Drivers of 1/12-scale radio-controlled cars break or wear out steering servos, and want a replacement that drops into the same mounts and plugs into the same receiver board. We need that steering servo. The car's board already drives a motor in both directions and closes the position loop. The servo must supply the motion and report its angle as a voltage.

The car runs outdoors in dust and damp grass, at 0 to 40 °C, but never under water. Its steering horn is 20 mm long and is pushed on by thumb.

The buyer makes small moulded and geared components. It has no circuit-board line, and cannot machine plastic mouldings once they leave the press. Assembly is by hand at benches.

| Need | Target or limit |
|---|---|
| Volume | 200,000 a year |
| Stall torque at 6 V | 0.44 N m (22 N at the horn) |
| Lasting torque | 0.15 N m (0.75 kg on the horn) |
| Speed at 6 V, unloaded | 400°/s, 0.15 s per 60° |
| Travel | 90° each way; never beyond 105° if control is lost |
| Free play at the horn | 2° at most |
| Push along the shaft | 100 N |
| Size with ears and spline | 54 x 17 x 36 mm at most |
| Mass | 30 g at most |
| Car's posts | need 4.2 mm holes on 42.8 x 7.6 mm, open to the ends by 2.5 mm slots |
| Output position | 6.2 mm from the middle of the posts, toward the lead; tip 11 mm above the ears |
| Horn | 25-tooth spline, 5.9 mm over the tips, M2.5 screw |
| Motor supply | 4.8 to 6 V, 1.2 A at most |
| Angle signal | from a 3.3 V supply |
| Lead | five-way JST PH plug, at least 140 mm outside the case |
| Factory cost | US$3.50 at most |

The designer's answer:

**Fitting 0.44 N m between the posts**

The posts fix the case before I choose anything. Their holes leave 42.8 - 4.2 = 38.6 mm between them, so I take a case 36 mm long and 14.8 mm wide at its upper seam. Height is the scarce dimension.

A 130-size motor, 25 mm long, would give torque cheaply. Standing upright, though, it needs another 17.6 mm for floor, gears, roof and spline, and 42.6 mm is over the 36 mm limit. The flat-sided N20 can, 12 x 10 x 15 mm, gives 32.6 mm. I have it wound for 19,000 rpm on 6 V, and it then stalls at 2.6 mN m and 1.18 A.

To reach 400°/s, or 67 rpm, with 8% over for gear friction, I need about 263:1. A winding for 17,500 rpm and 2.4 mN m would leave nothing over in speed or torque. A worm would save wheels, but at an efficiency near 0.4 it gives 2.6 mN m x 263 x 0.4 = 0.27 N m. Spur gears at 0.7 give 0.48 N m.

Three spur stages would need about 6.4:1 each, or 58 teeth against 9. Inside a 17 mm case with 1 mm walls, the last wheel can have a module of only 0.25. Its nine-tooth pinion then has about 0.17 mm of metal between its roots and a 1.5 mm pin. So I use four stages, 9:55, 12:48, 9:30 and 9:29, folded back and forth between two pins. The middle pin is 7.85 mm from the output and the outer one 6 mm further on.

The outer pin lands almost on top of the motor's shaft. I carry it on a small bridge over the motor pinion, and make the second gear a cup that turns round that bridge. The price is an awkward step in assembly: the first gear is lowered 1.2 mm to one side, then slid under the bridge before its pin goes in.

**Which teeth carry what**

At stall the output wheel's teeth take 0.48 N m / 5.8 mm = 83 N. With a 3.6 mm face, module 0.4 and a form factor of 0.42, the root stress is 83 / (3.6 x 0.4 x 0.42) = 137 MPa. Half-hard free-cutting brass yields at about 310 MPa, so it stands that, and turns and hobs quickly. A steel wheel would wear less but cost more, and neither is costed yet.

The third wheel takes 163 mN m / 4.5 mm = 36 N on a 1.5 mm face. That is about 233 MPa at its roots, so the second and third gears are hardened steel. Their pinion teeth run straight into a cup or a wheel and leave a hob no run-out. At 200,000 a year I mould each from metal powder in one piece, and ream its bore.

The first wheel sees only 2.6 mN m / 0.9 mm = 2.9 N, at 3,110 rpm. It is acetal, moulded round a bronze pinion that also serves as its bearing.

**Holding the output straight**

A sintered bush in the roof carries a 5.98 mm journal, and a 3.95 mm foot runs in the deck below. The mesh pushes with 88 N normal to its teeth, and the link with 24 N above the roof. Taken about the foot's closed ring, the bush sees at most 46 + 33 = 79 N, or 6.6 MPa over its 6 x 2 mm. At 67 rpm a ball bearing would buy little.

The spline comes from drawn 5.9 mm rod, which cannot yield a 5.98 mm journal. I therefore put the journal on the wheel's hub and press the knurled shaft into the wheel.

A 1.5 mm steel pin under the wheel meets moulded lugs at 95°. The force there is 0.48 N m / 3.9 mm = 123 N, which is about 36 MPa on the lug.

For the angle signal, a magnet and Hall chip would need a circuit board, which the buyer cannot build. A 5 kilohm potentiometer with a 200° track sits directly under the output, and its legs take the wires. An acetal coupling grips both shafts without play.

**A case whose seats come from the mould**

Splitting the case lengthwise would cut every bearing seat in half. I split it across instead, into a middle case with a deck, a top cover with the ears, and a bottom cover. Every critical seat is then formed within one moulding, which matters because nothing can be bored afterwards. The pin sockets need limits of -0.03/+0.035 mm, which is demanding and has to be proved on the tools.

The material is PA6 with 30% glass, in walls of about 1 mm with 0.5° of draft. Aluminium would double the case's roughly 7 g and take the servo to 32 g, over the limit.

Four 1.4 x 20 mm screws pass through the middle case and form their own threads in the top cover. Besides the screws and pins I buy the motor, its pinion, the potentiometer, the bush, the capacitor, the ribbon, the anchoring resin, and the plug with its contacts.

**Five wires and one way in**

The ribbon is five 0.85 mm cores. Red and black run along the bottom cover to the motor, whose tags carry a 100 nF capacitor. Brown, white and yellow go to the potentiometer. A soft boot fills the notch in the end wall, and a bead of resin behind it keeps a pull on the lead off the solder joints.

The motor and potentiometer go in from below and are screwed down, then the lead is soldered and anchored. From above come the first gear, both pins, the second gear, the output with its coupling, and the third gear, all greased. The top cover, with its bush pressed in and staked, closes the train. The bottom cover and four screws finish it. For service, the same four screws open both ends.

**Check against the brief**

- **Stall torque:** to be tested. The calculation gives 0.48 N m, 9% over the need, and depends on the grease keeping friction near 0.08. A winding at 40 °C has 8% more resistance, which leaves 0.44 N m, and driving heats it further. I ask the buyer whether the need holds warm; if so, the motor must be stronger.
- **Lasting torque:** 0.15 N m takes about 0.37 A, and 0.37² x 5.1 ohm = 0.7 W of heat in the winding, before the motor's no-load current, which its maker must state. Temperature is to be tested.
- **Speed:** to be tested. 19,000 / 263 = 72 rpm, or 433°/s, which leaves 33°/s for the motor's slowing under gear friction. That friction may take 33 / 433 x 2.6 mN m = 0.2 mN m at the motor's shaft. A 17,500 rpm winding would give 400°/s before any friction, and so narrowly miss.
- **Travel:** 90° driven is met, with the stops at 95°. That they hold it under 105° isn't shown: running into them at full speed has to be worked out and tested, because 123 N is only the stall force.
- **Free play:** to be tested. The teeth give 0.4°, and I estimate 1.3° with the bearings.
- **Push of 100 N:** to be tested, because I have not worked out the bending of the 0.8 mm deck. The push passes from the shaft's shoulder through the wheel to the deck's boss at about 13 MPa. The two screws nearer the output take about 34 N each, and the ear nearer the output sees 27 MPa at its root.
- **Size:** met, 49 x 15.1 x 32.6 mm. The boot ends short of the ear's tip.
- **Mass:** met by estimate, about 25 g.
- **Posts, output position, horn and plug:** met, at the given sizes; the tip is 32.6 - 21.6 = 11 mm above the ears. The order of the wires in the plug has still to come from the buyer.
- **Supply and signal:** signal met, with a potentiometer fed with 3.3 V. Supply missed: a stall takes 1.18 A on 6 V, which is almost the whole limit and must be measured on the motors, but at 0 °C copper has 8% less resistance and the stall takes about 1.28 A. A sudden reversal at full speed would draw nearly 2.4 A for a moment. Nothing in the servo limits either current, so the board must. The servo breaks the 1.2 A limit unless the car's board already does so, which I ask the buyer to find out.
- **Lead:** met, about 160 mm outside the case.
- **Dust, damp and temperature:** to be tested. The upper seam is stepped all round, the lower one only in part, and the boot closes the notch, but the output shaft has no seal and needs one drawn.
- **Cost:** not costed; quotes have to be added up against the US$3.50. The plain bearings, potentiometer and moulded seats serve it; the harder output wheel, the seal and the cut-out will add to it.
- **Volume:** to be tested at the benches. The moulded case and gears, and the bar-turned brass, suit 200,000 a year.

Two weak spots stay open. The brass flanks are stressed well past their elastic range at stall, by my estimate over 940 MPa of contact pressure, so they will bed in and play will grow. The output wheel has to be of a harder metal, such as the other gears' steel. There is no slip clutch, so a crash load reaches the teeth unless the car's linkage yields. If the buyer finds that it doesn't, the servo needs a clutch. A third has to go: there is no fuse either, and a long stall puts 7 W into a very small motor, which could burn someone or catch fire. Protection in a long stall is therefore missed. A self-resetting thermal cut-out on the motor's can, wired into the red core, must open in a long stall on 4.8 V, at 0.94 A, as well as on 6 V, yet carry the lasting 0.37 A or more in a warm case. Its type and its room in the case have still to be worked out, and the time it takes has to be tested. The model below has no cut-out yet, and its release waits for one.

design.py (build123d, millimetres) builds the pieces and their assembly, and ends with product, the parts list, where each made piece names the folder of its shop programs. Its other words: bodies: what moves as one, the first standing still; joins: how the copies of a body hold; joints: a tree, each at 0 in the pose drawn; stops: copies that meet at the end of a range; couples: gears, screws, belts and cables; cables: drawn only; order: each copy with the way it comes from, and how far; show: about six seconds of the product at work; stands: false if it is held, hung or bolted down; mounted: what a wall, door or bench holds; set: formed after fitting; part_of: the larger machine; in_place: wound, tied or threaded where it sits; carries: the load of its use; yearly: how many are made in a year; spec: the ratings, loads, sizes and flows of such a product; drives: what moves each axis; tools: tool points with their payload; tolerances: datums, sizes and fits that matter, by piece. Part 1 of 2:

FILE: design.py
"""Five-wire steering servo, 25 g class: motor, four spur stages and a potentiometer in a three-piece case."""

import functools
import math

from build123d import *


# Servo coordinates: Z along the output shaft from the base, X along the case away from the lead, Y across it.

# ---- Case, outside
DRAFT = 0.5
CASE_L, CASE_W, CASE_R = 36, 14.8, 1  # at the upper seam
CASE_X = 6.2  # middle of the case, from the output axis
LOWER_SEAM, UPPER_SEAM, ROOF_Z = 1.8, 16.6, 28.8
BASE_R, SHOULDER_R, BLEND_R, SEAM_BREAK = 0.5, 0.7, 0.3, 0.1
EAR_Z, EAR_T, EAR_SPAN, EAR_ROOT_R = 19.8, 1.8, 49, 0.4
MOUNT_L, MOUNT_W, MOUNT_D, MOUNT_SLOT = 42.8, 7.6, 4.2, 2.5  # mates with the car's servo posts
SHOULDERS = [(-12.5, 25.4), (-3.4, 28.5), (15.7, 28.5), (16.2, 27.8), (25, 25.2)]  # side view, X and Z
HUMP = [(-9.7, 25.6), (-7.5, ROOF_Z), (20.6, ROOF_Z), (23.1, 25.2)]
HUMP_W = 13
BOSS_D, RELIEF_H = 12.4, 0.3  # the round boss and the label frame stand equally high
FRAME_X, FRAME_L, FRAME_W, FRAME_RIM = 13.7, 8.7, 13, 0.55
DIMPLE_D, DIMPLE_DEPTH, PIP_D = 2, 0.25, 0.8  # round the gates
EJECTOR_L = 46  # between the ejector marks
SCREW_L, SCREW_W = 33, 12  # pattern of the case screws
SCREW_D, SCREW_LENGTH, SCREW_HEAD_D, SCREW_HEAD_H = 1.4, 20, 2.5, 0.9
SCREW_SEAT_Z, CORNER_R = 1, 1.45

# ---- Case, inside
WALL, ROOF_T, FLOOR_T, RIB_T = 1, 1.2, 1, 0.9
DECK_Z, DECK_T, LEDGE_Z = 18, 0.8, 15.7
SKIRT_T, LIP_T, LIP_H = 0.8, 0.8, 0.8  # stepped seams
FIT, PLAY = 0.1, 0.05  # room a side in moulded fits, and on the diameter in round seats
POST_R, SCREW_CLEAR_D, PILOT_D, PILOT_DEPTH = 1.8, 1.6, 1.15, 5.2
LEAD_IN, SEAT_LEAD_IN, INSIDE_R = 0.3, 0.15, 0.25
MIDDLE_BOSS_D, OUTER_BOSS_D, PIN_PAD_D, BUSH_BOSS_D = 4, 3.2, 3.2, 10.2
DECK_BOSS_D, POT_SEAT_D = 5.8, 6.4  # the output's boss above and below the deck
BRIDGE_D, BRIDGE_FOOT_D, BRIDGE_ROOM_D = 5, 6, 2.8  # carries the outer pin over the motor pinion
CRADLE_Z, POT_KEY_Z, POT_KEY_GAP = 8, 8, 6.4  # ribs round motor and potentiometer
POT_GRIP, POT_CLAMP = 0.04, 0.05  # each rib presses so far on the potentiometer; the screws' bosses end so far short of its back
LUG_L, LUG_W = 3.5, 12.2  # length of the stops, and width over both
STAKE_X, STAKE_Y, STUD_D, STAKE_D, STAKE_H = -1.2, 4.45, 0.9, 2.2, 0.3  # two studs, and their heads over the bush
RUN, END_FLOAT = 0.2, 0.15  # least gap between a wheel and what it passes, and each gear's axial play
GAP = RUN + END_FLOAT  # above a wheel, so that RUN is left when it floats up

# ---- Gear train: module, teeth of pinion and wheel, their profile shifts, and what each gear's teeth are thinner for backlash
STAGE_1 = (0.2, 9, 55, 0.45, -0.45, 0.025)  # brass on acetal
STAGE_2 = (0.2, 12, 48, 0.6, -0.6, 0.02)  # bronze on steel
STAGE_3 = (0.3, 9, 30, 0.45, 0.05, 0.012)  # steel on steel; 38 N at stall, 233 MPa at the wheel's roots
STAGE_4 = (0.4, 9, 29, 0.45, 0.25, 0.012)  # steel on brass; 88 N at stall, 137 MPa at the wheel's roots
STAGES = (STAGE_1, STAGE_2, STAGE_3, STAGE_4)
PRESSURE_ANGLE = 20
RATIOS = [stage[2] / stage[1] for stage in STAGES]  # 263 : 1 in all
MIDDLE_X = 7.85  # centres of the last stage, opened for its shifts
OUTER_X = MIDDLE_X + STAGE_2[0] * (STAGE_2[1] + STAGE_2[2]) / 2
MOTOR_X = MIDDLE_X + STAGE_1[0] * (STAGE_1[1] + STAGE_1[2]) / 2
WHEEL_1_T, WHEEL_2_T, WHEEL_3_T, WHEEL_4_T, WEB_T = 1, 0.9, 1.5, 3.6, 0.8  # faces, and the third wheel's web under its recess
WHEEL_1_Z = DECK_Z + RUN
WHEEL_2_Z = WHEEL_1_Z + WHEEL_1_T + GAP
WHEEL_4_Z = PINION_3_Z = WHEEL_2_Z + WHEEL_2_T + GAP
WHEEL_3_Z = WHEEL_4_Z + WHEEL_4_T + GAP
MOTOR_PINION_Z, MOTOR_PINION_L = 18.05, 1.5
PINION_1_CHAMFER = 0.4  # on the upper ends of its teeth
GATE_R, GATE_D, GATE_DIMPLE = 3.4, 0.6, (1.2, 0.15)  # each moulded gear has three sunk gates
SLIDE_IN = 1.2  # gear 1 is lowered so far from its place, and slid under the bridge
BRIDGE_Z, CUP_D, CUP_ROOM_D, CUP_TOP_T, THRUST_D = 21.9, 6.9, 5.4, 1, 2.6  # gear 2 and its rest
PRESS, KNURL_PRESS = 0.01, 0.08  # interference of stop pin and motor shaft in brass, and over the crests of the knurls
BUSH_PRESS, PIN_GRIP, PIN_SLIP = 0.05, 0.01, 0.01  # interference of the bush, and of the pins in the deck; their play in the top cover
SEAT_BAND = (-0.03, 0.035)  # limits on the pins' sockets and the coupling's bores
BUSH_BAND, NOSE_BAND = (-0.045, 0.045), (-0.03, 0.045)  # limits on the seats of bush and motor
RUNNING, BREAK = 0.02, 0.1  # play of the gears on their pins, of journal and motor nose; edge break
MIDDLE_PIN_D, MIDDLE_PIN_L, OUTER_PIN_D, OUTER_PIN_L, PIN_TOP_Z = 1.5, 11.9, 1.2, 7.4, 27.8
PIN_ROOM, PIN_LIMIT = 0.2, 0.05  # end room of each gear pin between its blind sockets, and plus or minus on its length
STOP_D, STOP_L, STOP_R = 1.5, 6, 3.9
TRAVEL, OVERTRAVEL = 90, 5  # the controller's range each way, and from there to the stops
GREASE = "lithium grease with PTFE, NLGI 1, for metals and plastics"  # 0.15 g a servo; friction 0.08

# ---- Output shaft
SPLINE_D, SPLINE_ROOT_D, SPLINE_TEETH = 5.9, 5.3, 25  # mates with a 25T (Futaba pattern) horn
SPLINE_Z, TIP_Z, GROOVE_D = 30, 32.6, 5
HORN_THREAD, HORN_PITCH, HORN_DEPTH, HORN_CORE, HORN_DRILLED, HORN_SINK = 2.5, 0.45, 6, 2.05, 7.5, 2.9  # M2.5
BUSH_Z, BUSH_BORE, BUSH_D, BUSH_L = 26.6, 6, 8, 2
NECK_D, FOOT_Z, FOOT_BORE = 5.6, 16.2, 4
SEAT_D, HUB_BORE, HUB_PLAY = 4.1, 4.3, 0.01  # the wheel's bore takes the knurl; its hub only pilots the shaft
STUB_L, COUPLING_D, COUPLING_L, DRIVE_GRIP = 2, 3.7, 4.4, 0.05  # the coupling is so tight on the potentiometer's shaft, and across its flat

# ---- Bought units
MOTOR_D, MOTOR_FLATS, MOTOR_L, MOTOR_SHAFT_D = 12, 10, 15, 1  # N20 can
MOTOR_NOSE_D, MOTOR_NOSE_H, MOTOR_TAIL_D, MOTOR_TAIL_H = 4, 0.7, 5, 1
MOTOR_HOLES, MOTOR_TAPPED = 9, 2.3  # the N20's two M1.6 face holes
MOTOR_SCREW_D, MOTOR_SCREW_PITCH, MOTOR_SCREW_L, MOTOR_SCREW_HEAD, MOTOR_CLEAR_D = 1.6, 0.35, 2.5, (2.8, 0.8), 1.8
TAG_Y, TAG_W, TAG_T = 4, 1.5, 0.3
POT_Z, POT_W, POT_T, POT_NOSE_D, POT_NOSE_H = 10.5, 9.5, 4, 4.5, 1  # front face, body and bushing
POT_SHAFT_D, POT_FLAT, POT_SHAFT_L = 2, 0.7, 3.4  # the flat is measured from the axis
LEG_X, LEG_PITCH, LEG_D, LEG_L = 2.3, 2.5, 0.6, 2.5
POT_SCREW_X, POT_SCREW_D, POT_SCREW_L, POT_SCREW_HEAD_D, POT_PILOT_D = 6.5, 1.7, 6, 5, 1.4  # one at each side
CAP_X, CAP_Z, CAP_D, CAP_T, CAP_WIRE_D = 21.2, 4.6, 4, 2, 0.4

# ---- Lead
CORE_D, CORES = 0.85, ("brown", "#e8a01e", "white", "red", "black")  # 28 AWG ribbon, from its upper edge down
BOOT_Z, BOOT_L = 3, 5
BOOT_ROOT, BOOT_TIP, BOOT_COLLAR, COLLAR_L = (5.8, 2.8), (5.3, 2.5), (6.4, 3.3), 1.4
BOOT_NOTCH, BOOT_FLANGE, BOOT_FLANGE_L, BOOT_SQUEEZE = (5.6, 2.4), (7, 3.5), 0.9, 0.4  # the neck is so much larger than its notch
BOOT_MOUTH, BOOT_MOUTH_L, BOOT_MOUTH_R = (4.4, 1.2), 0.6, 0.4
ANCHOR, ANCHOR_L = (6.6, 3), 3  # bead of resin on the ribbon, behind the boot
PLUG_PITCH, PLUG_W, PLUG_T, PLUG_L = 2, 10.4, 3.4, 6.85  # mates with a JST PH header, five ways
PLUG_FLANGE_W, PLUG_FLANGE_T, PLUG_FLANGE_L, PLUG_EAR_L = 11.8, 4.5, 1, 2.2
CONTACT_W, CONTACT_T, CONTACT_L, CONTACT_SUNK = 1.5, 2, 5.7, 0.5
LOOP = [(-22.5, -2, 7.8, -10), (-28, -1, 8, -20), (-33.5, 1, 8.5, -20), (-39, 5.5, 9, -15), (-44, 11.5, 10, -5), (-47.7, 18, 11, 10),
        (-49.8, 26, 11.5, 15), (-49.7, 34.5, 11.5, 20), (-47.2, 41.8, 11, 20), (-43, 46.2, 10, 20), (-38, 48, 9, 15), (-31, 47, 7.5, 15),
        (-24.5, 43.3, 6, 10), (-19.4, 37.5, 5, 10), (-17, 30, 4, 0), (-17.7, 22.5, 3.5, -10), (-21, 17.3, 3, -15), (-26.5, 14, 3, -15),
        (-32.5, 12.6, 3, -10), (-38.5, 13.2, 3.5, -5), (-44, 16.4, 4, 0)]
PLUG_AT, PLUG_TURN = (-50.8, 24.8), (-88, -33, -71)

# ---- Worked out
LEAN = math.tan(math.radians(DRAFT))
FLARE = (UPPER_SEAM - LOWER_SEAM) * LEAN  # the middle case is so much larger, a side, at its open end
BASE_X = CASE_X - CASE_L / 2 - FLARE  # the wall that the boot sits in
CEILING_Z, BOSS_Z, MOTOR_Z = ROOF_Z - ROOF_T, ROOF_Z + RELIEF_H, DECK_Z - DECK_T
WHEEL_3_TOP, WHEEL_4_TOP = WHEEL_3_Z + WHEEL_3_T, WHEEL_4_Z + WHEEL_4_T
JOURNAL_D, FOOT_D, HUB_TOP = BUSH_BORE - RUNNING, FOOT_BORE - PLAY, BOSS_Z + BREAK
MIDDLE_BORE, OUTER_BORE = MIDDLE_PIN_D + RUNNING, OUTER_PIN_D + RUNNING
PINION_2_TOP, WEB_3_TOP = BUSH_Z - END_FLOAT, WHEEL_3_Z + WEB_T  # the faces that the top cover's bosses keep down
CUP_TOP, PIN_BOSS_Z = BRIDGE_Z + RUN + CUP_TOP_T, PIN_TOP_Z - MIDDLE_PIN_L - RIB_T
STUB_Z, STOP_Z, STOP_ANGLE = FOOT_Z - STUB_L, DECK_Z + RUN, TRAVEL + OVERTRAVEL
ANCHOR_X = BASE_X + WALL + FIT + BOOT_FLANGE_L
WINDOW_Z = MOTOR_PINION_Z + MOTOR_PINION_L + RUN
CORNERS = [(CASE_X + i * SCREW_L / 2, j * SCREW_W / 2) for i in (-1, 1) for j in (-1, 1)]
STAKES = [(STAKE_X, j * STAKE_Y) for j in (-1, 1)]
MOTOR_SCREWS = [(MOTOR_X, j * MOTOR_HOLES / 2) for j in (-1, 1)]
POT_SCREWS = [(i * POT_SCREW_X, 0) for i in (-1, 1)]
LEGS_Y = (LEG_PITCH, 0, -LEG_PITCH)
WAYS = range(len(CORES))
UP = (Align.CENTER, Align.CENTER, Align.MIN)
DOWN = (Align.CENTER, Align.CENTER, Align.MAX)


def level(z):
    return Plane.XY.offset(z)


def pinion_of(stage):
    return stage[0], stage[1], stage[3], stage[5]


def wheel_of(stage):
    return stage[0], stage[2], stage[4], stage[5]


def tip_d(gear):
    """Pinions are topped by a tenth of the module, which keeps a land on their teeth."""
    module, teeth, shift, _ = gear
    return round(module * (teeth + 2 + 2 * shift - 0.2 * (teeth < 17)), 2)


WHEEL_1_SWEEP, WHEEL_3_SWEEP, WHEEL_4_SWEEP = [tip_d(wheel_of(stage)) / 2 + RUN for stage in (STAGE_1, STAGE_3, STAGE_4)]


# ---------------------------------------------------------------- sketches

def polar(radius, angle):
    return radius * math.cos(angle), radius * math.sin(angle)


def gear_outline(gear):
    """Involute teeth, the first on +X; each flank is an arc through three of its points."""
    module, teeth, shift, thinning = gear
    alpha = math.radians(PRESSURE_ANGLE)
    pitch = module * teeth / 2
    base, root, tip = pitch * math.cos(alpha), pitch - module * (1.25 - shift), tip_d(gear) / 2
    start = max(base, root)

    def half(radius):
        roll = math.acos(min(base / radius, 1))
        thickness = module * (math.pi / 2 + 2 * shift * math.tan(alpha)) - thinning
        return thickness / (2 * pitch) + math.tan(alpha) - alpha - math.tan(roll) + roll

    step = 2 * math.pi / teeth
    with BuildSketch(mode=Mode.PRIVATE) as outline:
        with BuildLine():
            for k in range(teeth):
                for side in (-1, 1):
                    ThreePointArc(*[polar(r, k * step + side * half(r)) for r in (start, (start + tip) / 2, tip)])
                    if root < start:
                        Line(*[polar(r, k * step + side * half(start)) for r in (root, start)])
                ThreePointArc(*[polar(tip, k * step + a) for a in (-half(tip), 0, half(tip))])
                ThreePointArc(*[polar(root, k * step + a) for a in (half(start), step / 2, step - half(start))])
        make_face()
    return outline.sketch


def spline_outline():
    """Vee teeth with a land at tip and root."""
    step = 2 * math.pi / SPLINE_TEETH
    tooth = ((SPLINE_D, -0.07), (SPLINE_D, 0.07), (SPLINE_ROOT_D, 0.43), (SPLINE_ROOT_D, 0.57))
    with BuildSketch(mode=Mode.PRIVATE) as outline:
        Polygon(*[polar(d / 2, (k + a) * step) for k in range(SPLINE_TEETH) for d, a in tooth], align=None)
    return outline.sketch


def case_outline(grow=0.0, corner=0.0):
    """The case in plan, grown by so much a side; corner clears that radius round each screw, out to the walls."""
    with BuildSketch(mode=Mode.PRIVATE) as outline:
        with Locations((CASE_X, 0)):
            RectangleRounded(CASE_L + 2 * grow, CASE_W + 2 * grow, max(CASE_R + grow, LEAD_IN))
        if corner:
            add(corner_outline(corner), mode=Mode.SUBTRACT)
    return outline.sketch


def corner_outline(radius):
    """The four corners of the case, each rounded about its screw."""
    with BuildSketch(mode=Mode.PRIVATE) as outline:
        with Locations((CASE_X, 0)), GridLocations(SCREW_L + 2 * radius, SCREW_W + 2 * radius, 2, 2):
            RectangleRounded(4 * radius, 4 * radius, radius)
    return outline.sketch


def side_view(points, drop=0.0, inset=0.0):
    """The area under a roof line, down to the upper seam; drop and inset give the inner face of its wall."""
    line = [(x + inset * (1 if x < CASE_X else -1), z - drop) for x, z in points]
    with BuildSketch(Plane.XZ, mode=Mode.PRIVATE) as outline:
        Polygon((line[-1][0], UPPER_SEAM), *line[::-1], (line[0][0], UPPER_SEAM), align=None)
    return outline.sketch


def motor_outline(grow=0.0):
    with BuildSketch(mode=Mode.PRIVATE) as outline:
        Circle(MOTOR_D / 2 + grow)
        Rectangle(MOTOR_FLATS + 2 * grow, 2 * MOTOR_D, mode=Mode.INTERSECT)
    return outline.sketch


def drive_outline(grip=0.0):
    """The potentiometer's flatted shaft; grip makes it so much smaller across."""
    with BuildSketch(mode=Mode.PRIVATE) as outline:
        Circle((POT_SHAFT_D - grip) / 2)
        with Locations((POT_FLAT - grip / 2, 0)):
            Rectangle(POT_SHAFT_D, 2 * POT_SHAFT_D, align=(Align.MIN, Align.CENTER), mode=Mode.SUBTRACT)
    return outline.sketch


def half_section(points):
    """Radius and height of a turned shape, to be revolved about Z."""
    with BuildSketch(Plane.XZ, mode=Mode.PRIVATE) as outline:
        Polygon(*points, align=None)
    return outline.sketch


def socket(d, depth, lead=LEAD_IN):
    """A hole along +Z with a lead-in at its mouth."""
    with BuildPart(mode=Mode.PRIVATE) as hole:
        revolve(half_section([(0, 0), (d / 2 + lead * 0.6, 0), (d / 2, lead), (d / 2, depth), (0, depth)]), Axis.Z)
    return hole.part


def bore(d, length):
    """A through hole along +Z with both its edges broken."""
    with BuildPart(mode=Mode.PRIVATE) as hole:
        revolve(half_section([(0, 0), (d / 2 + BREAK, 0), (d / 2, BREAK), (d / 2, length - BREAK), (d / 2 + BREAK, length), (0, length)]), Axis.Z)
    return hole.part


def post(d, height, draft=DRAFT):
    """A drafted boss or core pin, d across at z = 0; a negative height hangs down."""
    with BuildPart(mode=Mode.PRIVATE) as cone:
        revolve(half_section([(0, 0), (d / 2, 0), (d / 2 - abs(height) * math.tan(math.radians(draft)), height), (0, height)]), Axis.Z)
    return cone.part


def drafted(outline, z0, z1, angle=DRAFT):
    """An outline drawn from z0 to z1, its sides leaning in as they go."""
    neutral = Plane((0, 0, z0), z_dir=(0, 0, z1 - z0))
    prisms = [Solid.extrude(level(z0) * face, (0, 0, z1 - z0)) for face in outline.faces()]
    return [prism.draft(prism.faces().filter_by(Axis.Z, reverse=True), neutral, angle) for prism in prisms]


def dimple(d=DIMPLE_D, depth=DIMPLE_DEPTH, pip_d=PIP_D):
    """The hollow round a pin gate, below z = 0, with the gate's pip left in it."""
    with BuildPart(mode=Mode.PRIVATE) as hollow:
        revolve(half_section([(pip_d / 2, 0), (pip_d / 2, -depth), (d / 2 - depth, -depth), (d / 2, 0)]), Axis.Z)
    return hollow.part


# ---------------------------------------------------------------- case

def ear_blend():
    """The fillet between the ears and the end walls; it runs out round the corners."""
    top = EAR_Z + EAR_T
    with BuildPart(mode=Mode.PRIVATE) as blend:
        extrude(level(top) * case_outline(2 * EAR_ROOT_R), -EAR_T / 2)
        extrude(level(top) * case_outline(), 2 * EAR_ROOT_R)
        fillet(blend.edges().filter_by_position(Axis.Z, top, top).filter_by(lambda e: case_outline(FIT).face().is_inside(e.center() - Vector(0, 0, top))), EAR_ROOT_R)
        with Locations((CASE_X, 0, top)):
            Box(EAR_SPAN, CASE_W - FIT, 2 * EAR_T, mode=Mode.INTERSECT)
    return blend.part


@functools.cache
def top_skin():
    """The top cover's outer body: sloped shoulders, the raised roof and the two ears."""
    at_ears = case_outline((EAR_Z - UPPER_SEAM) * LEAN)
    with BuildPart(mode=Mode.PRIVATE) as skin:
        add(drafted(at_ears, EAR_Z, BOSS_Z))
        extrude(side_view(SHOULDERS), CASE_W, both=True, mode=Mode.INTERSECT)
        fillet([e for e in skin.edges() if e.bounding_box().min.Z > EAR_Z + EAR_T and e.bounding_box().size.Y < CASE_W - CASE_R
                or e.bounding_box().min.Z > EAR_Z + EAR_T and abs(e.center().X - CASE_X) > CASE_L / 2 - CASE_R], SHOULDER_R)
        add(drafted(at_ears, EAR_Z, UPPER_SEAM))
        with BuildPart() as hump:
            extrude(side_view(HUMP), HUMP_W / 2, both=True)
            fillet([e for e in hump.edges() if e.center().Z > HUMP[0][1] + 1 and e.length < CASE_L / 2], BLEND_R)
        with BuildSketch(level(EAR_Z)):
            with Locations((CASE_X, 0)):
                Rectangle(EAR_SPAN, CASE_W + 2 * (EAR_Z - UPPER_SEAM) * LEAN)
        extrude(amount=EAR_T, taper=DRAFT)
        add(ear_blend())
        chamfer(skin.edges().group_by(Axis.Z)[0], SEAM_BREAK)
    return skin.part


@functools.cache
def gear_room(wall=WALL, roof=ROOF_T, corner=POST_R):
    """The hollow of the top cover."""
    with BuildPart(mode=Mode.PRIVATE) as ceiling:
        extrude(side_view([*SHOULDERS[:2], (OUTER_X, SHOULDERS[2][1]), SHOULDERS[-1]], roof - ROOF_Z + SHOULDERS[2][1]), CASE_W, both=True)
        extrude(side_view(HUMP, roof, roof / 2), HUMP_W / 2 - wall, both=True)
        fillet(ceiling.faces().sort_by(Axis.Z)[-1].edges(), INSIDE_R)
    with BuildPart(mode=Mode.PRIVATE) as room:
        add(drafted(case_outline(-wall, corner), UPPER_SEAM, ROOF_Z))
        add(ceiling.part, mode=Mode.INTERSECT)
    return room.part


def make_top_cover(staked=True):
    """All seats are moulded to size. As it leaves the mould, its studs stand."""
    with BuildPart() as cover:
        add(top_skin())
        # mounting holes, slotted to the ends of the ears
        with BuildSketch(level(EAR_Z)):
            with Locations((CASE_X, 0)):
                with GridLocations(MOUNT_L, MOUNT_W, 2, 2):
                    Circle(MOUNT_D / 2)
                with GridLocations(EAR_SPAN, MOUNT_W, 2, 2):
                    Rectangle(EAR_SPAN - MOUNT_L, MOUNT_SLOT)
        extrude(amount=EAR_T, mode=Mode.SUBTRACT)
        # ejector marks under the ears
        with Locations((CASE_X, 0, EAR_Z)), GridLocations(EJECTOR_L, 0, 2, 1):
            Cylinder(DIMPLE_D / 2, BREAK, align=UP, mode=Mode.SUBTRACT)
        # round boss, label frame and gate dimple
        with BuildSketch(level(ROOF_Z)):
            Circle(BOSS_D / 2)
            with Locations((FRAME_X, 0)):
                Rectangle(FRAME_L, FRAME_W)
                Rectangle(FRAME_L - 2 * FRAME_RIM, FRAME_W - 2 * FRAME_RIM, mode=Mode.SUBTRACT)
        extrude(amount=RELIEF_H)
        chamfer(cover.edges().group_by(Axis.Z)[-1], BREAK)
        with Locations((FRAME_X, 0, ROOF_Z)):
            add(dimple(), mode=Mode.SUBTRACT)
        # hollow, and the rebate that takes the deck
        add(gear_room(), mode=Mode.SUBTRACT)
        add(drafted(case_outline(-SKIRT_T, POST_R), UPPER_SEAM, DECK_Z + RUN), mode=Mode.SUBTRACT)
        # the side walls are scooped for the output wheel
        with Locations((0, 0, DECK_Z)):
            add(post(2 * WHEEL_4_SWEEP + FIT, WHEEL_3_Z - DECK_Z), mode=Mode.SUBTRACT)
        # bosses for the bush and both pins, tied by a rib; the middle one reaches down into the third wheel
        pins = ((MIDDLE_X, MIDDLE_BOSS_D, MIDDLE_PIN_D, WEB_3_TOP + END_FLOAT), (OUTER_X, OUTER_BOSS_D, OUTER_PIN_D, PINION_2_TOP + END_FLOAT))
        with Locations((0, 0, CEILING_Z)):
            add(post(BUSH_BOSS_D, BUSH_Z - CEILING_Z))
            Box(OUTER_X, RIB_T, CEILING_Z - BUSH_Z - RUN, align=(Align.MIN, Align.CENTER, Align.MAX))
        for x, boss_d, _, mouth in pins:
            with Locations((x, 0, CEILING_Z)):
                add(post(boss_d, mouth - CEILING_Z))
        # a thrust collar bears on the output wheel's plain face, inside its teeth; it is open for the third wheel and the staking tool
        with BuildSketch(level(BUSH_Z)):
            Circle(BUSH_BOSS_D / 2 - BREAK / 2)
            Circle(BUSH_D / 2 + RUN, mode=Mode.SUBTRACT)
            with Locations((MIDDLE_X, 0)):
                Circle(WHEEL_3_SWEEP + BREAK, mode=Mode.SUBTRACT)
            with Locations(*STAKES):
                Circle(STAKE_D / 2 + 2 * RUN, mode=Mode.SUBTRACT)
        extrude(amount=WHEEL_4_TOP + END_FLOAT - BUSH_Z)
        # seats of bush and pins, and the screws' pilot holes
        with Locations((0, 0, BUSH_Z)):
            add(socket(BUSH_D - BUSH_PRESS, BUSH_L), mode=Mode.SUBTRACT)
            Cylinder(BUSH_BORE / 2 + RUN / 2, BOSS_Z - BUSH_Z, align=UP, mode=Mode.SUBTRACT)
        for x, _, pin_d, mouth in pins:
            with Locations((x, 0, mouth)):
                add(socket(pin_d + PIN_SLIP, PIN_TOP_Z + PIN_ROOM - mouth, SEAT_LEAD_IN), mode=Mode.SUBTRACT)
        with Locations(level(UPPER_SEAM)), Locations(*CORNERS):
            add(socket(PILOT_D, PILOT_DEPTH), mode=Mode.SUBTRACT)
        # two studs are staked hot over the end of the bush
        with Locations(level(BUSH_Z)), Locations(*STAKES):
            if staked:
                Cylinder(STAKE_D / 2, STAKE_H, align=DOWN)
            else:
                Cylinder(STUD_D / 2, STAKE_H * (STAKE_D / STUD_D) ** 2, align=DOWN)
    return cover.part


def motor_room():
    """The hollow of the middle case"""
    with BuildSketch(mode=Mode.PRIVATE) as keys:
        with GridLocations(POT_W + RIB_T - 2 * (POT_GRIP + (MOTOR_Z - POT_Z) * LEAN), 0, 2, 1):
            Rectangle(RIB_T, CASE_W)
        Rectangle(CASE_L, POT_KEY_GAP, mode=Mode.SUBTRACT)
    with BuildPart(mode=Mode.PRIVATE) as room:
        add(drafted(case_outline(FLARE - WALL, POST_R), LOWER_SEAM, LEDGE_Z))
        add(drafted(case_outline(-SKIRT_T - WALL, POST_R + RIB_T), LEDGE_Z, MOTOR_Z))
        fillet(room.edges().group_by(Axis.Z)[-1], INSIDE_R)
        # two cross walls guide the motor's flats; four ribs spring against the potentiometer's sides
        for side, end in ((-1, PIN_BOSS_Z), (1, CRADLE_Z)):
            with BuildSketch(mode=Mode.PRIVATE) as cradle:
                with Locations((MOTOR_X + side * ((MOTOR_FLATS + WALL) / 2 + FIT), 0)):
                    Rectangle(WALL, CASE_W)
            add(drafted(cradle.sketch, MOTOR_Z, end), mode=Mode.SUBTRACT)
        add(drafted(keys.sketch, MOTOR_Z, POT_KEY_Z), mode=Mode.SUBTRACT)
    return room.part


def make_middle_case():
    """All seats are moulded to size."""
    boss_end = POT_Z - POT_T + POT_CLAMP
    stop_x, stop_y = polar(STOP_R, math.radians(180 - STOP_ANGLE))
    with BuildPart() as case:
        add(drafted(case_outline(FLARE), LOWER_SEAM, UPPER_SEAM))
        chamfer(case.edges().group_by(Axis.Z)[-1], SEAM_BREAK)
        # the deck rises into the top cover as its spigot
        add(drafted(case_outline(-SKIRT_T - FIT, POST_R + FIT), UPPER_SEAM, DECK_Z, 4 * DRAFT))
        chamfer(case.edges().group_by(Axis.Z)[-1], RUN)
        add(motor_room(), mode=Mode.SUBTRACT)
        # the potentiometer's seat and its two screw bosses, on one rib
        with Locations((0, 0, MOTOR_Z)):
            add(post(POT_SEAT_D, POT_Z - MOTOR_Z))
            with Locations(*POT_SCREWS):
                add(post(2 * (POT_SCREW_X - POT_W / 2), boss_end - MOTOR_Z))
        with BuildSketch(mode=Mode.PRIVATE) as rib:
            Rectangle(2 * POT_SCREW_X, WALL)
        add(drafted(rib.sketch, MOTOR_Z, POT_Z))
        # two lugs cradle the output's pin past the ends of its travel, and a boss between them takes its thrust
        for top, lugs in ((WHEEL_4_Z - RUN, True), (WHEEL_4_Z, False)):
            with BuildSketch(level(DECK_Z)):
                Circle(DECK_BOSS_D / 2)
                if lugs:
                    with Locations((stop_x + RUN, 0)):
                        Rectangle(LUG_L, LUG_W, align=(Align.MIN, Align.CENTER))
                    with Locations((stop_x, stop_y), (stop_x, -stop_y)):
                        Circle(STOP_D / 2, mode=Mode.SUBTRACT)
                with Locations((MIDDLE_X - SLIDE_IN, 0)):
                    Circle(WHEEL_1_SWEEP - FIT, mode=Mode.SUBTRACT)
            extrude(amount=top - DECK_Z)
        # boss and pad of the middle pin
        with Locations((MIDDLE_X, 0, MOTOR_Z)):
            add(post(PIN_PAD_D, PIN_BOSS_Z - MOTOR_Z))
            add(post(PIN_PAD_D, WHEEL_1_Z - MOTOR_Z))
        # bridge over the motor pinion; its roof overhangs the first wheel only above the motor's seat, which so stays a whole ring
        with BuildPart():
            with Locations((OUTER_X, 0, DECK_Z)):
                Cylinder(BRIDGE_FOOT_D / 2, WHEEL_1_Z + WHEEL_1_T - DECK_Z, align=UP)
                add(post(BRIDGE_D, BRIDGE_Z - DECK_Z))
            with Locations((MIDDLE_X, 0, DECK_Z)):
                Cylinder(WHEEL_1_SWEEP, BRIDGE_Z - DECK_Z, align=UP, mode=Mode.SUBTRACT)
            with Locations((MOTOR_X, 0, WINDOW_Z)):
                Cylinder(MOTOR_NOSE_D / 2 - FIT, BRIDGE_Z - WINDOW_Z, align=UP)
        # seats of motor, potentiometer, shaft and pins
        extrude(Pos(MOTOR_X, 0, LEDGE_Z - WALL) * motor_outline(FIT), MOTOR_Z - LEDGE_Z + WALL, mode=Mode.SUBTRACT)
        with Locations((MOTOR_X, 0, MOTOR_Z)):
            add(socket(MOTOR_NOSE_D + RUNNING, DECK_T, SEAT_LEAD_IN), mode=Mode.SUBTRACT)
            Cylinder(BRIDGE_ROOM_D / 2, WINDOW_Z - MOTOR_Z, align=UP, mode=Mode.SUBTRACT)
        with Locations(level(MOTOR_Z)), Locations(*MOTOR_SCREWS):
            Cylinder(MOTOR_CLEAR_D / 2, DECK_T, align=UP, mode=Mode.SUBTRACT)
        with Locations((0, 0, POT_Z)):
            add(socket(POT_NOSE_D + PLAY, POT_NOSE_H + RUN), mode=Mode.SUBTRACT)
            add(post(POT_NOSE_D, FOOT_Z - POT_Z), mode=Mode.SUBTRACT)
        with Locations(Pos(0, 0, WHEEL_4_Z) * Rot(180, 0, 0)):
            add(socket(FOOT_BORE, WHEEL_4_Z - FOOT_Z), mode=Mode.SUBTRACT)
        with Locations(level(boss_end)), Locations(*POT_SCREWS):
            add(socket(POT_PILOT_D, PIN_BOSS_Z - BREAK - boss_end), mode=Mode.SUBTRACT)
        for x, mouth, d, length in ((MIDDLE_X, WHEEL_1_Z, MIDDLE_PIN_D, MIDDLE_PIN_L), (OUTER_X, BRIDGE_Z, OUTER_PIN_D, OUTER_PIN_L)):
            with Locations(Pos(x, 0, mouth) * Rot(180, 0, 0)):
                add(socket(d - PIN_GRIP, mouth - PIN_TOP_Z + length, SEAT_LEAD_IN), mode=Mode.SUBTRACT)
        # screw holes through the posts, and the boot's notch
        with Locations(level(LOWER_SEAM)), Locations(*CORNERS):
            add(post(SCREW_CLEAR_D + 2 * FLARE, UPPER_SEAM - LOWER_SEAM), mode=Mode.SUBTRACT)
        with Locations((BASE_X, 0, BOOT_Z)):
            Box(4 * WALL, *BOOT_NOTCH, mode=Mode.SUBTRACT)
    return case.part


def make_bottom_cover():
    inner_y, inner_x = CASE_W / 2 + FLARE - WALL, CASE_X + CASE_L / 2 + FLARE - WALL
    with BuildPart() as cover:
        add(drafted(case_outline(FLARE), LOWER_SEAM, 0))
        fillet(cover.faces().sort_by(Axis.Z)[0].edges(), BASE_R)
        chamfer(cover.edges().group_by(Axis.Z)[-1], SEAM_BREAK)
        # corners relieved for the screw heads, and the gate dimple
        extrude(corner_outline(CORNER_R), SCREW_SEAT_Z, mode=Mode.SUBTRACT)
        with Locations(*CORNERS):
            Cylinder(SCREW_CLEAR_D / 2, LOWER_SEAM, align=UP, mode=Mode.SUBTRACT)
        with Locations(Pos(CASE_X, 0) * Rot(180, 0, 0)):
            add(dimple(), mode=Mode.SUBTRACT)
        # tray
        with BuildPart(mode=Mode.SUBTRACT) as tray:
            extrude(level(FLOOR_T) * case_outline(FLARE - WALL, CORNER_R + RIB_T), LOWER_SEAM - FLOOR_T)
            fillet(tray.edges().group_by(Axis.Z)[0], INSIDE_R)
        # three lips locate it in the middle case
        start, end = CORNERS[0][0] + POST_R + 2 * FIT, MOTOR_X - MOTOR_FLATS / 2
        with BuildSketch(level(FLOOR_T)) as lips:
            with Locations(((start + end) / 2, 0)), GridLocations(0, 2 * (inner_y - FIT) - LIP_T, 1, 2):
                Rectangle(end - start, LIP_T)
            with Locations((inner_x - FIT - LIP_T / 2, 0)):
                Rectangle(LIP_T, SCREW_W - 2 * POST_R - WALL)
        extrude(amount=LOWER_SEAM + LIP_H - FLOOR_T)
        chamfer(cover.edges().group_by(Axis.Z)[-1], RUN)
        extrude(offset(lips.sketch, 2 * FIT, kind=Kind.INTERSECTION, mode=Mode.PRIVATE), LOWER_SEAM - FLOOR_T)
    return cover.part


def make_boot():
    """Along Z from the case's outer wall; the ribbon's width lies along X."""
    with BuildPart() as boot:
        with BuildSketch():
            RectangleRounded(*BOOT_COLLAR, 0.7)
        extrude(amount=COLLAR_L)
        fillet(boot.edges().group_by(Axis.Z)[-1], 0.3)
        with BuildSketch(level(COLLAR_L)):
            RectangleRounded(*BOOT_ROOT, 0.4)
        with BuildSketch(level(BOOT_L)):
            RectangleRounded(*BOOT_TIP, 0.4)
        loft()
        fillet(boot.edges().group_by(Axis.Z)[-1], 0.2)
        # neck and inner flange catch the case's wall
        Box(*[size + BOOT_SQUEEZE for size in BOOT_NOTCH], WALL + FIT, align=DOWN)
        with BuildSketch(level(-WALL - FIT)):
            RectangleRounded(*BOOT_FLANGE, 0.7)
        extrude(amount=-BOOT_FLANGE_L)
        with BuildSketch():
            SlotOverall(len(CORES) * CORE_D, CORE_D)
        extrude(amount=BOOT_L, both=True, mode=Mode.SUBTRACT)
        with BuildSketch(level(BOOT_L)):
            RectangleRounded(*BOOT_MOUTH, BOOT_MOUTH_R)
        extrude(amount=-BOOT_MOUTH_L, mode=Mode.SUBTRACT)
    return boot.part


# ---------------------------------------------------------------- gears, each from its lower face

def make_first_wheel():
    """Moulded on its pinion, whose teeth key it."""
    with BuildPart() as wheel:
        extrude(gear_outline(wheel_of(STAGE_1)), WHEEL_1_T)
        with Locations(level(WHEEL_1_T)), PolarLocations(GATE_R, 3):
            add(dimple(*GATE_DIMPLE, GATE_D), mode=Mode.SUBTRACT)
        extrude(gear_outline(pinion_of(STAGE_2)), WHEEL_1_T, mode=Mode.SUBTRACT)
    return wheel.part


def make_first_pinion():
    """Its teeth are chamfered at the top, so that they clear the output wheel's when it floats up."""
    length, tip = PINION_3_Z - WHEEL_1_Z, tip_d(pinion_of(STAGE_2)) / 2
    with BuildPart() as pinion:
        extrude(gear_outline(pinion_of(STAGE_2)), length)
        revolve(half_section([(tip - PINION_1_CHAMFER, length), (tip + RUN, length - PINION_1_CHAMFER - RUN), (tip + RUN, length)]), Axis.Z, mode=Mode.SUBTRACT)
        add(bore(MIDDLE_BORE, length), mode=Mode.SUBTRACT)
    return pinion.part


def make_second_gear(stock=0.0):
    """Wheel, cup and pinion in one. The cup stands over the bridge and rests on it with a small boss. stock is left in the bore."""
    with BuildPart() as gear:
        extrude(Rot(0, 0, 180 / STAGE_2[2]) * gear_outline(wheel_of(STAGE_2)), WHEEL_2_T)
        Cylinder(CUP_D / 2, CUP_TOP - WHEEL_2_Z, align=UP)
        fillet(gear.edges().group_by(Axis.Z)[-1], 2 * RUN)
        with BuildPart(mode=Mode.SUBTRACT) as room:
            Cylinder(CUP_ROOM_D / 2, CUP_TOP - CUP_TOP_T - WHEEL_2_Z, align=UP)
            fillet(room.edges().group_by(Axis.Z)[-1], RUN)
        extrude(level(CUP_TOP - WHEEL_2_Z) * gear_outline(pinion_of(STAGE_3)), PINION_2_TOP - CUP_TOP)
        with Locations((0, 0, BRIDGE_Z - WHEEL_2_Z)):
            Cylinder(THRUST_D / 2, CUP_TOP_T, align=UP)
            add(bore(OUTER_BORE - stock, PINION_2_TOP - BRIDGE_Z), mode=Mode.SUBTRACT)
        with Locations(Rot(180, 0, 0)), PolarLocations(GATE_R, 3):
            add(dimple(*GATE_DIMPLE, GATE_D), mode=Mode.SUBTRACT)
    return gear.part


def make_third_gear(stock=0.0):
    """Pinion and wheel in one. The wheel is recessed for the top cover's boss. stock is left in the bore."""
    with BuildPart() as gear:
        extrude(gear_outline(pinion_of(STAGE_4)), WHEEL_3_Z - PINION_3_Z)
        extrude(level(WHEEL_3_Z - PINION_3_Z) * gear_outline(wheel_of(STAGE_3)), WHEEL_3_T)
        with BuildPart(mode=Mode.SUBTRACT) as recess:
            with Locations((0, 0, WEB_3_TOP - PINION_3_Z)):
                Cylinder(MIDDLE_BOSS_D / 2 + LEAD_IN, WHEEL_3_T, align=UP)
            fillet(recess.edges().group_by(Axis.Z)[0], RUN)
        add(bore(MIDDLE_BORE - stock, WEB_3_TOP - PINION_3_Z), mode=Mode.SUBTRACT)
        with Locations(level(WHEEL_3_TOP - PINION_3_Z)), PolarLocations(GATE_R, 3):
            add(dimple(*GATE_DIMPLE, GATE_D), mode=Mode.SUBTRACT)
    return gear.part


def make_output_wheel():
    """Its hub is the journal, necked where the third gear's wheel passes. The stop pin's hole lies under a tooth."""
    hub = HUB_TOP - WHEEL_4_Z
    with BuildPart() as wheel:
        extrude(gear_outline(wheel_of(STAGE_4)), WHEEL_4_T)
        Cylinder(NECK_D / 2, hub, align=UP)
        with Locations((0, 0, hub)):
            Cylinder(JOURNAL_D / 2, HUB_TOP - BUSH_Z, align=DOWN)
        chamfer(wheel.edges().group_by(Axis.Z)[-1], RUN)
        with Locations((0, 0, hub)):
            CounterBoreHole(SEAT_D / 2, HUB_BORE / 2, hub - WHEEL_4_T)
            CounterSinkHole(SEAT_D / 2, HUB_BORE / 2 + RUN, counter_sink_angle=90)
        with Locations((STOP_R, 0)):
            add(socket(STOP_D - PRESS, WHEEL_4_T, RUN), mode=Mode.SUBTRACT)
    return wheel.part


# diameter and height of the output shaft: knurled stub, foot, knurled seat, pilot, shoulder
STUB_D, KNURL_D = POT_SHAFT_D + KNURL_PRESS, SEAT_D + KNURL_PRESS
SHAFT_STEPS = [(d, z - STUB_Z) for d, z in [
    (STUB_D - 2 * RUN, STUB_Z), (STUB_D, STUB_Z + LEAD_IN), (STUB_D, FOOT_Z),
    (FOOT_D - 2 * RUN, FOOT_Z), (FOOT_D, FOOT_Z + RUN), (FOOT_D, WHEEL_4_Z),
    (KNURL_D, WHEEL_4_Z + LEAD_IN), (KNURL_D, WHEEL_4_TOP + RUN),
    (HUB_BORE - HUB_PLAY, WHEEL_4_TOP + RUN + LEAD_IN), (HUB_BORE - HUB_PLAY, HUB_TOP),
    (GROOVE_D, HUB_TOP), (GROOVE_D, SPLINE_Z)]]


def make_output_shaft():
    # cut from drawn spline rod, so the journal, which is larger than the spline's root, is the wheel's hub
    length = TIP_Z - STUB_Z
    with BuildPart() as shaft:
        revolve(half_section([(0, 0), *[(d / 2, z) for d, z in SHAFT_STEPS], (0, SPLINE_Z - STUB_Z)]), Axis.Z)
        extrude(level(SPLINE_Z - STUB_Z) * spline_outline(), TIP_Z - SPLINE_Z)
        revolve(half_section([(SPLINE_D / 2 - RUN, length), (SPLINE_D / 2 + RUN, length - 2 * RUN), (SPLINE_D / 2 + RUN, length)]), Axis.Z, mode=Mode.SUBTRACT)
        # thread for the horn screw
        bottom = length - HORN_DRILLED
        revolve(half_section([(0, bottom - 0.3 * HORN_CORE), (HORN_CORE / 2, bottom), (HORN_CORE / 2, length - HORN_DEPTH),
                              (HORN_THREAD / 2, length - HORN_DEPTH), (HORN_THREAD / 2, length - (HORN_SINK - HORN_THREAD) / 2),
                              (HORN_SINK / 2, length), (0, length)]), Axis.Z, mode=Mode.SUBTRACT)
    return shaft.part


def make_drive_coupling():
    """Takes the output shaft's knurled stub above, and is sprung over the potentiometer's flat below, with no play"""
    with BuildPart() as coupling:
        add(post(COUPLING_D, COUPLING_L))
        extrude(drive_outline(DRIVE_GRIP), COUPLING_L, mode=Mode.SUBTRACT)
        with Locations(Pos(0, 0, COUPLING_L) * Rot(180, 0, 0)):
            add(socket(POT_SHAFT_D, STUB_L + RUN, 2 * RUN), mode=Mode.SUBTRACT)
        Cone(POT_SHAFT_D / 2 + BREAK, POT_FLAT - 2 * DRIVE_GRIP, 2 * RUN, align=UP, mode=Mode.SUBTRACT)
    return coupling.part


# ---------------------------------------------------------------- bought parts

def make_motor_can():
    """Front face on z = 0."""
    with BuildPart() as can:
        extrude(motor_outline(), -MOTOR_L)
        chamfer(can.edges().group_by(Axis.Z)[-1], LEAD_IN)
        Cylinder(MOTOR_NOSE_D / 2, MOTOR_NOSE_H, align=UP)
        with GridLocations(0, MOTOR_HOLES, 1, 2):
            Cylinder(MOTOR_SCREW_D / 2, MOTOR_TAPPED, align=DOWN, mode=Mode.SUBTRACT)
        with Locations((0, 0, -MOTOR_L)):
            Cylinder(MOTOR_TAIL_D / 2, MOTOR_TAIL_H, align=DOWN)
            with GridLocations(0, 2 * TAG_Y, 1, 2):
                Box(TAG_W, TAG_T, MOTOR_TAIL_H, align=DOWN)
            Cylinder((MOTOR_SHAFT_D + PLAY) / 2, MOTOR_L + MOTOR_NOSE_H, align=UP, mode=Mode.SUBTRACT)
    return can.part


def make_motor_rotor():
    with BuildPart() as rotor:
        with Locations((0, 0, -MOTOR_L)):
            Cylinder(MOTOR_SHAFT_D / 2, MOTOR_L + MOTOR_PINION_Z + MOTOR_PINION_L - MOTOR_Z, align=UP)
        chamfer(rotor.edges().group_by(Axis.Z)[-1], BREAK)
    return rotor.part

def make_motor_pinion():
    with BuildPart() as pinion:
        extrude(gear_outline(pinion_of(STAGE_1)), MOTOR_PINION_L)
        add(bore(MOTOR_SHAFT_D - PRESS, MOTOR_PINION_L), mode=Mode.SUBTRACT)
    return pinion.part


def make_capacitor():
    """A ceramic disc behind the motor; its leads are bent under the can to the outer faces of the tags."""
    lead_z, lead_y = FLOOR_T + 0.7 - CAP_Z, TAG_Y + (TAG_T + CAP_WIRE_D) / 2
    with BuildPart() as capacitor:
        Cylinder(CAP_D / 2, CAP_T, rotation=(0, 90, 0))
        fillet(capacitor.edges().filter_by(GeomType.CIRCLE), 0.4 * CAP_T)
        for side in (-1, 1):
            with BuildLine() as lead:
                FilletPolyline((0, side * CAP_D / 4, 0), (0, side * CAP_D / 4, lead_z), (-3, side * lead_y, lead_z),
                               (MOTOR_X - CAP_X - TAG_W / 2, side * lead_y, lead_z), radius=0.6)
            with BuildSketch():
                with Locations((0, side * CAP_D / 4)):
                    Circle(CAP_WIRE_D / 2)
            sweep(path=lead.wire())
    return capacitor.part


def make_potentiometer():
    """Front face on z = 0."""
    with BuildPart() as pot:
        with BuildSketch():
            RectangleRounded(POT_W, POT_W, 0.8)
        extrude(amount=-POT_T)
        chamfer(pot.edges().group_by(Axis.Z)[-1], LEAD_IN)
        Cylinder(POT_NOSE_D / 2, POT_NOSE_H, align=UP)
        with Locations(*[(LEG_X, y, -POT_T) for y in LEGS_Y]):
            Cylinder(LEG_D / 2, LEG_L, align=DOWN)
        with Locations((0, 0, POT_NOSE_H)):
            Hole((POT_SHAFT_D + PLAY) / 2, POT_T)
    return pot.part


def make_potentiometer_shaft():
    with BuildPart() as shaft:
        with Locations((0, 0, POT_NOSE_H)):
            Cylinder(POT_SHAFT_D / 2, POT_T, align=DOWN)
        extrude(drive_outline(), POT_SHAFT_L)
        chamfer(shaft.edges().group_by(Axis.Z)[-1], RUN)
    return shaft.part


def make_output_bush():
    with BuildPart() as bush:
        Cylinder(BUSH_D / 2, BUSH_L, align=UP)
        Hole(BUSH_BORE / 2)
        chamfer(bush.edges().filter_by(GeomType.CIRCLE), RUN)
    return bush.part


def dowel(d, length):
    with BuildPart() as pin:
        Cylinder(d / 2, length, align=UP)
        chamfer(pin.edges().filter_by(GeomType.CIRCLE), d / 10)
    return pin.part


def make_middle_pin():
    return dowel(MIDDLE_PIN_D, MIDDLE_PIN_L)


def make_outer_pin():
    return dowel(OUTER_PIN_D, OUTER_PIN_L)


def make_stop_pin():
    return dowel(STOP_D, STOP_L)


def pan_screw(d, length, head_d, head_h, flange_d=0.0, tip=0.25):
    """Pan head with a cross recess; the shank points to -Z. tip: its taper a side, in diameters."""
    with BuildPart() as screw:
        Cylinder(head_d / 2, head_h, align=UP)
        fillet(screw.edges().group_by(Axis.Z)[-1], 0.6 * head_h)
        if flange_d:
            Cylinder(flange_d / 2, head_h / 3, align=UP)
        revolve(half_section([(0, 0), (0, -length), (d / 2 - tip * d, -length), (d / 2, 2 * tip * d - length), (d / 2, 0)]), Axis.Z)
        for turn in (0, 90):
            with BuildSketch(Plane.XZ.rotated((0, 0, turn))):
                Polygon((-0.3 * head_d, head_h), (-0.1 * head_d, 0.2 * head_h), (0.1 * head_d, 0.2 * head_h), (0.3 * head_d, head_h), align=None)
            extrude(amount=d / 8, both=True, mode=Mode.SUBTRACT)
    return screw.part


def make_case_screw():
    return pan_screw(SCREW_D, SCREW_LENGTH, SCREW_HEAD_D, SCREW_HEAD_H)


def make_motor_screw():
    return pan_screw(MOTOR_SCREW_D, MOTOR_SCREW_L, *MOTOR_SCREW_HEAD, tip=0.05)


def make_potentiometer_screw():
    return pan_screw(POT_SCREW_D, POT_SCREW_L, 2 * POT_SCREW_D, 0.8 * POT_SCREW_D, POT_SCREW_HEAD_D)


def make_lead_anchor():
    """A bead that is bonded round the ribbon and bears on the boot's flange, so that no pull reaches a solder joint; along Z from that flange"""
    with BuildPart() as bead:
        with BuildSketch():
            RectangleRounded(*ANCHOR, ANCHOR[1] / 3)
        extrude(amount=-ANCHOR_L)
        fillet(bead.edges().group_by(Axis.Z)[0], ANCHOR[1] / 4)
        with BuildSketch():
            SlotOverall(len(CORES) * CORE_D, CORE_D)
        extrude(amount=-ANCHOR_L, mode=Mode.SUBTRACT)
    return bead.part


@functools.cache
def make_plug_housing():
    """The wires enter at z = 0; the lances lie on the -Y face, the key ribs on the other."""
    with BuildPart() as plug:
        Box(PLUG_W, PLUG_T, PLUG_L, align=UP)
        chamfer(plug.edges().group_by(Axis.Z)[-1], LEAD_IN)
        with Locations((0, (PLUG_FLANGE_T - PLUG_T) / 2)):
            Box(PLUG_FLANGE_W, PLUG_FLANGE_T, PLUG_FLANGE_L, align=UP)
        # the flange's ends slope into the body
        with BuildSketch(Plane.XZ):
            Polygon(*[(i * w / 2, z) for i, w, z in ((-1, PLUG_FLANGE_W, PLUG_FLANGE_L), (1, PLUG_FLANGE_W, PLUG_FLANGE_L),
                                                     (1, PLUG_W, PLUG_EAR_L), (-1, PLUG_W, PLUG_EAR_L))], align=None)
        extrude(amount=PLUG_T / 2, both=True)
        with Locations((0, PLUG_T / 2)), GridLocations(2 * PLUG_PITCH, 0, 2, 1):
            Box(0.6, PLUG_FLANGE_T - PLUG_T, PLUG_L - PLUG_FLANGE_L, align=(Align.CENTER, Align.MIN, Align.MIN))
        with GridLocations(PLUG_PITCH, 0, len(CORES), 1):
            Box(CONTACT_W, CONTACT_T, CONTACT_L + CONTACT_SUNK, align=UP, mode=Mode.SUBTRACT)
            with Locations((0, 0.4)):
                Box(0.7, 0.7, PLUG_L, align=UP, mode=Mode.SUBTRACT)
        with BuildSketch(Plane.XZ.offset(CONTACT_T / 2)):
            with Locations((0, PLUG_L / 2)), GridLocations(PLUG_PITCH, 0, len(CORES), 1):
                Rectangle(CONTACT_W, 3)
                with Locations((0, -0.3)):
                    Rectangle(CONTACT_W - 0.4, 2.4, mode=Mode.SUBTRACT)
        extrude(amount=(PLUG_T - CONTACT_T) / 2, mode=Mode.SUBTRACT)
    return plug.part


def make_contact():
    """A crimp barrel and the box that takes the header's pin."""
    with BuildPart() as contact:
        Cylinder(CONTACT_W / 2, CONTACT_L / 2, align=UP)
        with Locations((0, 0, CONTACT_L / 2)):
            Box(CONTACT_W, CONTACT_T, CONTACT_L / 2, align=UP)
        with Locations((0, 0, CONTACT_L)):
            Box(CONTACT_W - 0.4, CONTACT_T - 0.4, CONTACT_L / 2 - 0.4, align=DOWN, mode=Mode.SUBTRACT)
        Cylinder(CORE_D / 2, CONTACT_L / 4, align=UP, mode=Mode.SUBTRACT)
    return contact.part



SERVO = Pos(0, 0, CASE_W / 2 + FLARE) * Rot(90, 0, 0)
SHAFT_WAY, BASE_WAY = [0, -1, 0], [0, 1, 0]
PLUG = Pos(*PLUG_AT, -(Rot(*PLUG_TURN) * make_plug_housing()).bounding_box().min.Z) * Rot(*PLUG_TURN)
CONTACT_PLACES = [PLUG * Pos((2 - k) * PLUG_PITCH, 0, CONTACT_SUNK) for k in WAYS]


def at(x, y, z, turn=0):
    return SERVO * Pos(x, y, z) * Rot(0, 0, turn)


def point(x, y, z):
    return list(at(x, y, z).position)


def core_route(k):
    """One core of the ribbon, from its terminal through the boot and round the loop to its crimp contact."""
    across, outward = (2 - k) * CORE_D, [-1, 0, 0]
    if k < len(LEGS_Y):
        route = [(point(LEG_X - LEG_D / 2, LEGS_Y[k], POT_Z - POT_T - LEG_L + CORE_D / 2), outward)]
    else:
        tag_y, floor_z = (TAG_Y - (TAG_T + CORE_D) / 2) * (1 if CORES[k] == "red" else -1), FLOOR_T + 0.7
        route = [(point(x, tag_y, floor_z), outward) for x in (MOTOR_X, MIDDLE_X)] + [(point(0, across, floor_z), outward)]
    route += [(point(x, across, BOOT_Z), outward) for x in (ANCHOR_X + ANCHOR_L + RUN, BASE_X - BOOT_L)]
    line = [Vector(point(BASE_X - BOOT_L, 0, BOOT_Z)), *[Vector(p[:3]) for p in LOOP], PLUG.position]
    for before, here, after, (*_, lean) in zip(line, line[1:], line[2:], LOOP):
        way = ((here - before).normalized() + (after - here).normalized()).normalized()
        right = way.cross(Vector(0, 0, 1)).normalized()
        edge = right.cross(way) * math.cos(math.radians(lean)) + right * math.sin(math.radians(lean))
        route.append((list(here + edge * across), list(way)))
    route.append((list(CONTACT_PLACES[k].position), list(Plane(PLUG).z_dir)))
    return [["frame", place, way] for place, way in route]


def hinge(name, body, x, z, **more):
    return {"name": name, "type": "hinge", "on": "frame", "moves": body, "at": point(x, 0, z), "axis": SHAFT_WAY, **more}


def held(x, z, d, band=SEAT_BAND):
    """A moulded bore, by a point on its skin, and the limits on its diameter."""
    return {"at": [x, d / 2, z], "size": list(band)}


def put(*copies, way=SHAFT_WAY, travel=20, **more):
    return {"put": list(copies), "from": way, "travel": travel, **more}


if __name__ == "__main__":
    case_screw, motor_screw, pot_screw, contact = make_case_screw(), make_motor_screw(), make_potentiometer_screw(), make_contact()
    assembly = Compound(children=[
        SERVO * make_middle_case(),  # Middle case-1
        SERVO * make_top_cover(),  # Top cover-1
        SERVO * make_bottom_cover(),  # Bottom cover-1
        *[at(x, y, SCREW_SEAT_Z) * Rot(180, 0, 0) * case_screw for x, y in CORNERS],  # Case screw
        at(BASE_X, 0, BOOT_Z) * Rot(0, -90, 90) * make_boot(),  # Boot-1
        at(ANCHOR_X, 0, BOOT_Z) * Rot(0, -90, 90) * make_lead_anchor(),  # Lead anchor-1
        at(MOTOR_X, 0, MOTOR_Z) * make_motor_can(),  # Motor can-1
        at(MOTOR_X, 0, MOTOR_Z) * make_motor_rotor(),  # Motor rotor-1
        *[at(x, y, DECK_Z) * motor_screw for x, y in MOTOR_SCREWS],  # Motor screw
        at(CAP_X, 0, CAP_Z) * make_capacitor(),  # Capacitor-1
        at(MOTOR_X, 0, MOTOR_PINION_Z) * make_motor_pinion(),  # Motor pinion-1
        at(MIDDLE_X, 0, PIN_TOP_Z - MIDDLE_PIN_L) * make_middle_pin(),  # Middle pin-1
        at(OUTER_X, 0, PIN_TOP_Z - OUTER_PIN_L) * make_outer_pin(),  # Outer pin-1
        at(MIDDLE_X, 0, WHEEL_1_Z) * make_first_wheel(),  # First wheel-1
        at(MIDDLE_X, 0, WHEEL_1_Z) * make_first_pinion(),  # First pinion-1
        at(OUTER_X, 0, WHEEL_2_Z) * make_second_gear(),  # Second gear-1
        at(MIDDLE_X, 0, PINION_3_Z, 180) * make_third_gear(),  # Third gear-1
        at(0, 0, WHEEL_4_Z, 180) * make_output_wheel(),  # Output wheel-1
        at(0, 0, STUB_Z) * make_output_shaft(),  # Output shaft-1
        at(0, 0, FOOT_Z - COUPLING_L) * make_drive_coupling(),  # Drive coupling-1
        at(-STOP_R, 0, STOP_Z) * make_stop_pin(),  # Stop pin-1
        at(0, 0, BUSH_Z) * make_output_bush(),  # Output bush-1
        at(0, 0, POT_Z) * make_potentiometer(),  # Potentiometer-1
        at(0, 0, POT_Z) * make_potentiometer_shaft(),  # Potentiometer shaft-1
        *[at(x, y, POT_Z - POT_T) * Rot(180, 0, 0) * pot_screw for x, y in POT_SCREWS],  # Potentiometer screw
        PLUG * make_plug_housing(),  # Plug housing-1
        *[place * contact for place in CONTACT_PLACES],  # Contact
    ])

CASE = {"material": "PA6-GF30", "finish": "#262628 plastic"}
BRASS = {"material": "brass C360", "finish": "brass"}
ACETAL = {"material": "acetal (POM)", "finish": "white plastic"}
SINTERED = {"material": "alloy steel 42CrMo4", "finish": "steel"}  # moulded from powder, sintered and hardened
HARD = {"material": "bearing steel 100Cr6", "finish": "steel"}
DOWEL = "hardened and ground dowel pin, 60 HRC,"
MOTOR = "brushed DC motor N20, 6 V, wound for 19000 rpm, stall 2.6 mNm at 1.18 A"
POTENTIOMETER = "rotary potentiometer 5 kohm linear, 200 degrees, 9.5 mm, flatted shaft"
PLUG_NAME = "JST PH plug, 5 ways, 2 A: PHR-5 housing with SPH-002T crimp contacts"
CASE_SCREWS, CONTACTS = [f"Case screw-{k + 1}" for k in range(len(CORNERS))], [f"Contact-{k + 1}" for k in WAYS]

product = {
    "name": "Five-wire steering servo, 25 g",
    "yearly": 200000,
    "part_of": "radio-controlled car",
    "stands": False,
    "mounted": ["Top cover-1"],
    "pieces": {
        "Middle case": {"folder": "middle_case", **CASE},
        "Top cover": {"folder": "top_cover", "set": True, **CASE},
        "Bottom cover": {"folder": "bottom_cover", **CASE},
        "Boot": {"folder": "boot", "material": "TPE", "finish": "black rubber"},
        "First wheel": {"folder": "first_wheel", **ACETAL},
        "First pinion": {"folder": "first_pinion", "material": "phosphor bronze", "finish": "bronze"},  # also the bearing of the fastest gear
        "Second gear": {"folder": "second_gear", **SINTERED},
        "Third gear": {"folder": "third_gear", **SINTERED},
        "Output wheel": {"folder": "output_wheel", **BRASS},
        "Output shaft": {"folder": "output_shaft", **BRASS},
        "Drive coupling": {"folder": "drive_coupling", **ACETAL},
        "Motor pinion": {"bought": f"motor pinion for a {MOTOR_SHAFT_D} mm shaft, module {STAGE_1[0]}, {STAGE_1[1]} teeth, stress-relieved brass", **BRASS},
        "Lead anchor": {"bought": "UV-curing acrylic resin for wire tacking, one bead", "material": "resin", "finish": "#c8902a plastic", "grams": 0.05},
        "Output bush": {"bought": f"oil-filled sintered bronze bush {BUSH_BORE} x {BUSH_D} x {BUSH_L}", "material": "sintered bronze", "finish": "bronze", "grams": 0.3},
        "Middle pin": {"bought": f"{DOWEL} {MIDDLE_PIN_D} x {MIDDLE_PIN_L}, length +/-{PIN_LIMIT}", **HARD},
        "Outer pin": {"bought": f"{DOWEL} {OUTER_PIN_D} x {OUTER_PIN_L}, length +/-{PIN_LIMIT}", **HARD},
        "Stop pin": {"bought": f"{DOWEL} {STOP_D} x {STOP_L}", **HARD},
        "Case screw": {"bought": f"thread-forming pan-head screw {SCREW_D} x {SCREW_LENGTH}, cross recess", "material": "steel", "finish": "blackened steel",
                       "threads": [{"male": True, "d": SCREW_D, "pitch": -0.45, "from": [0, 0, 0], "to": [0, 0, -SCREW_LENGTH]}]},
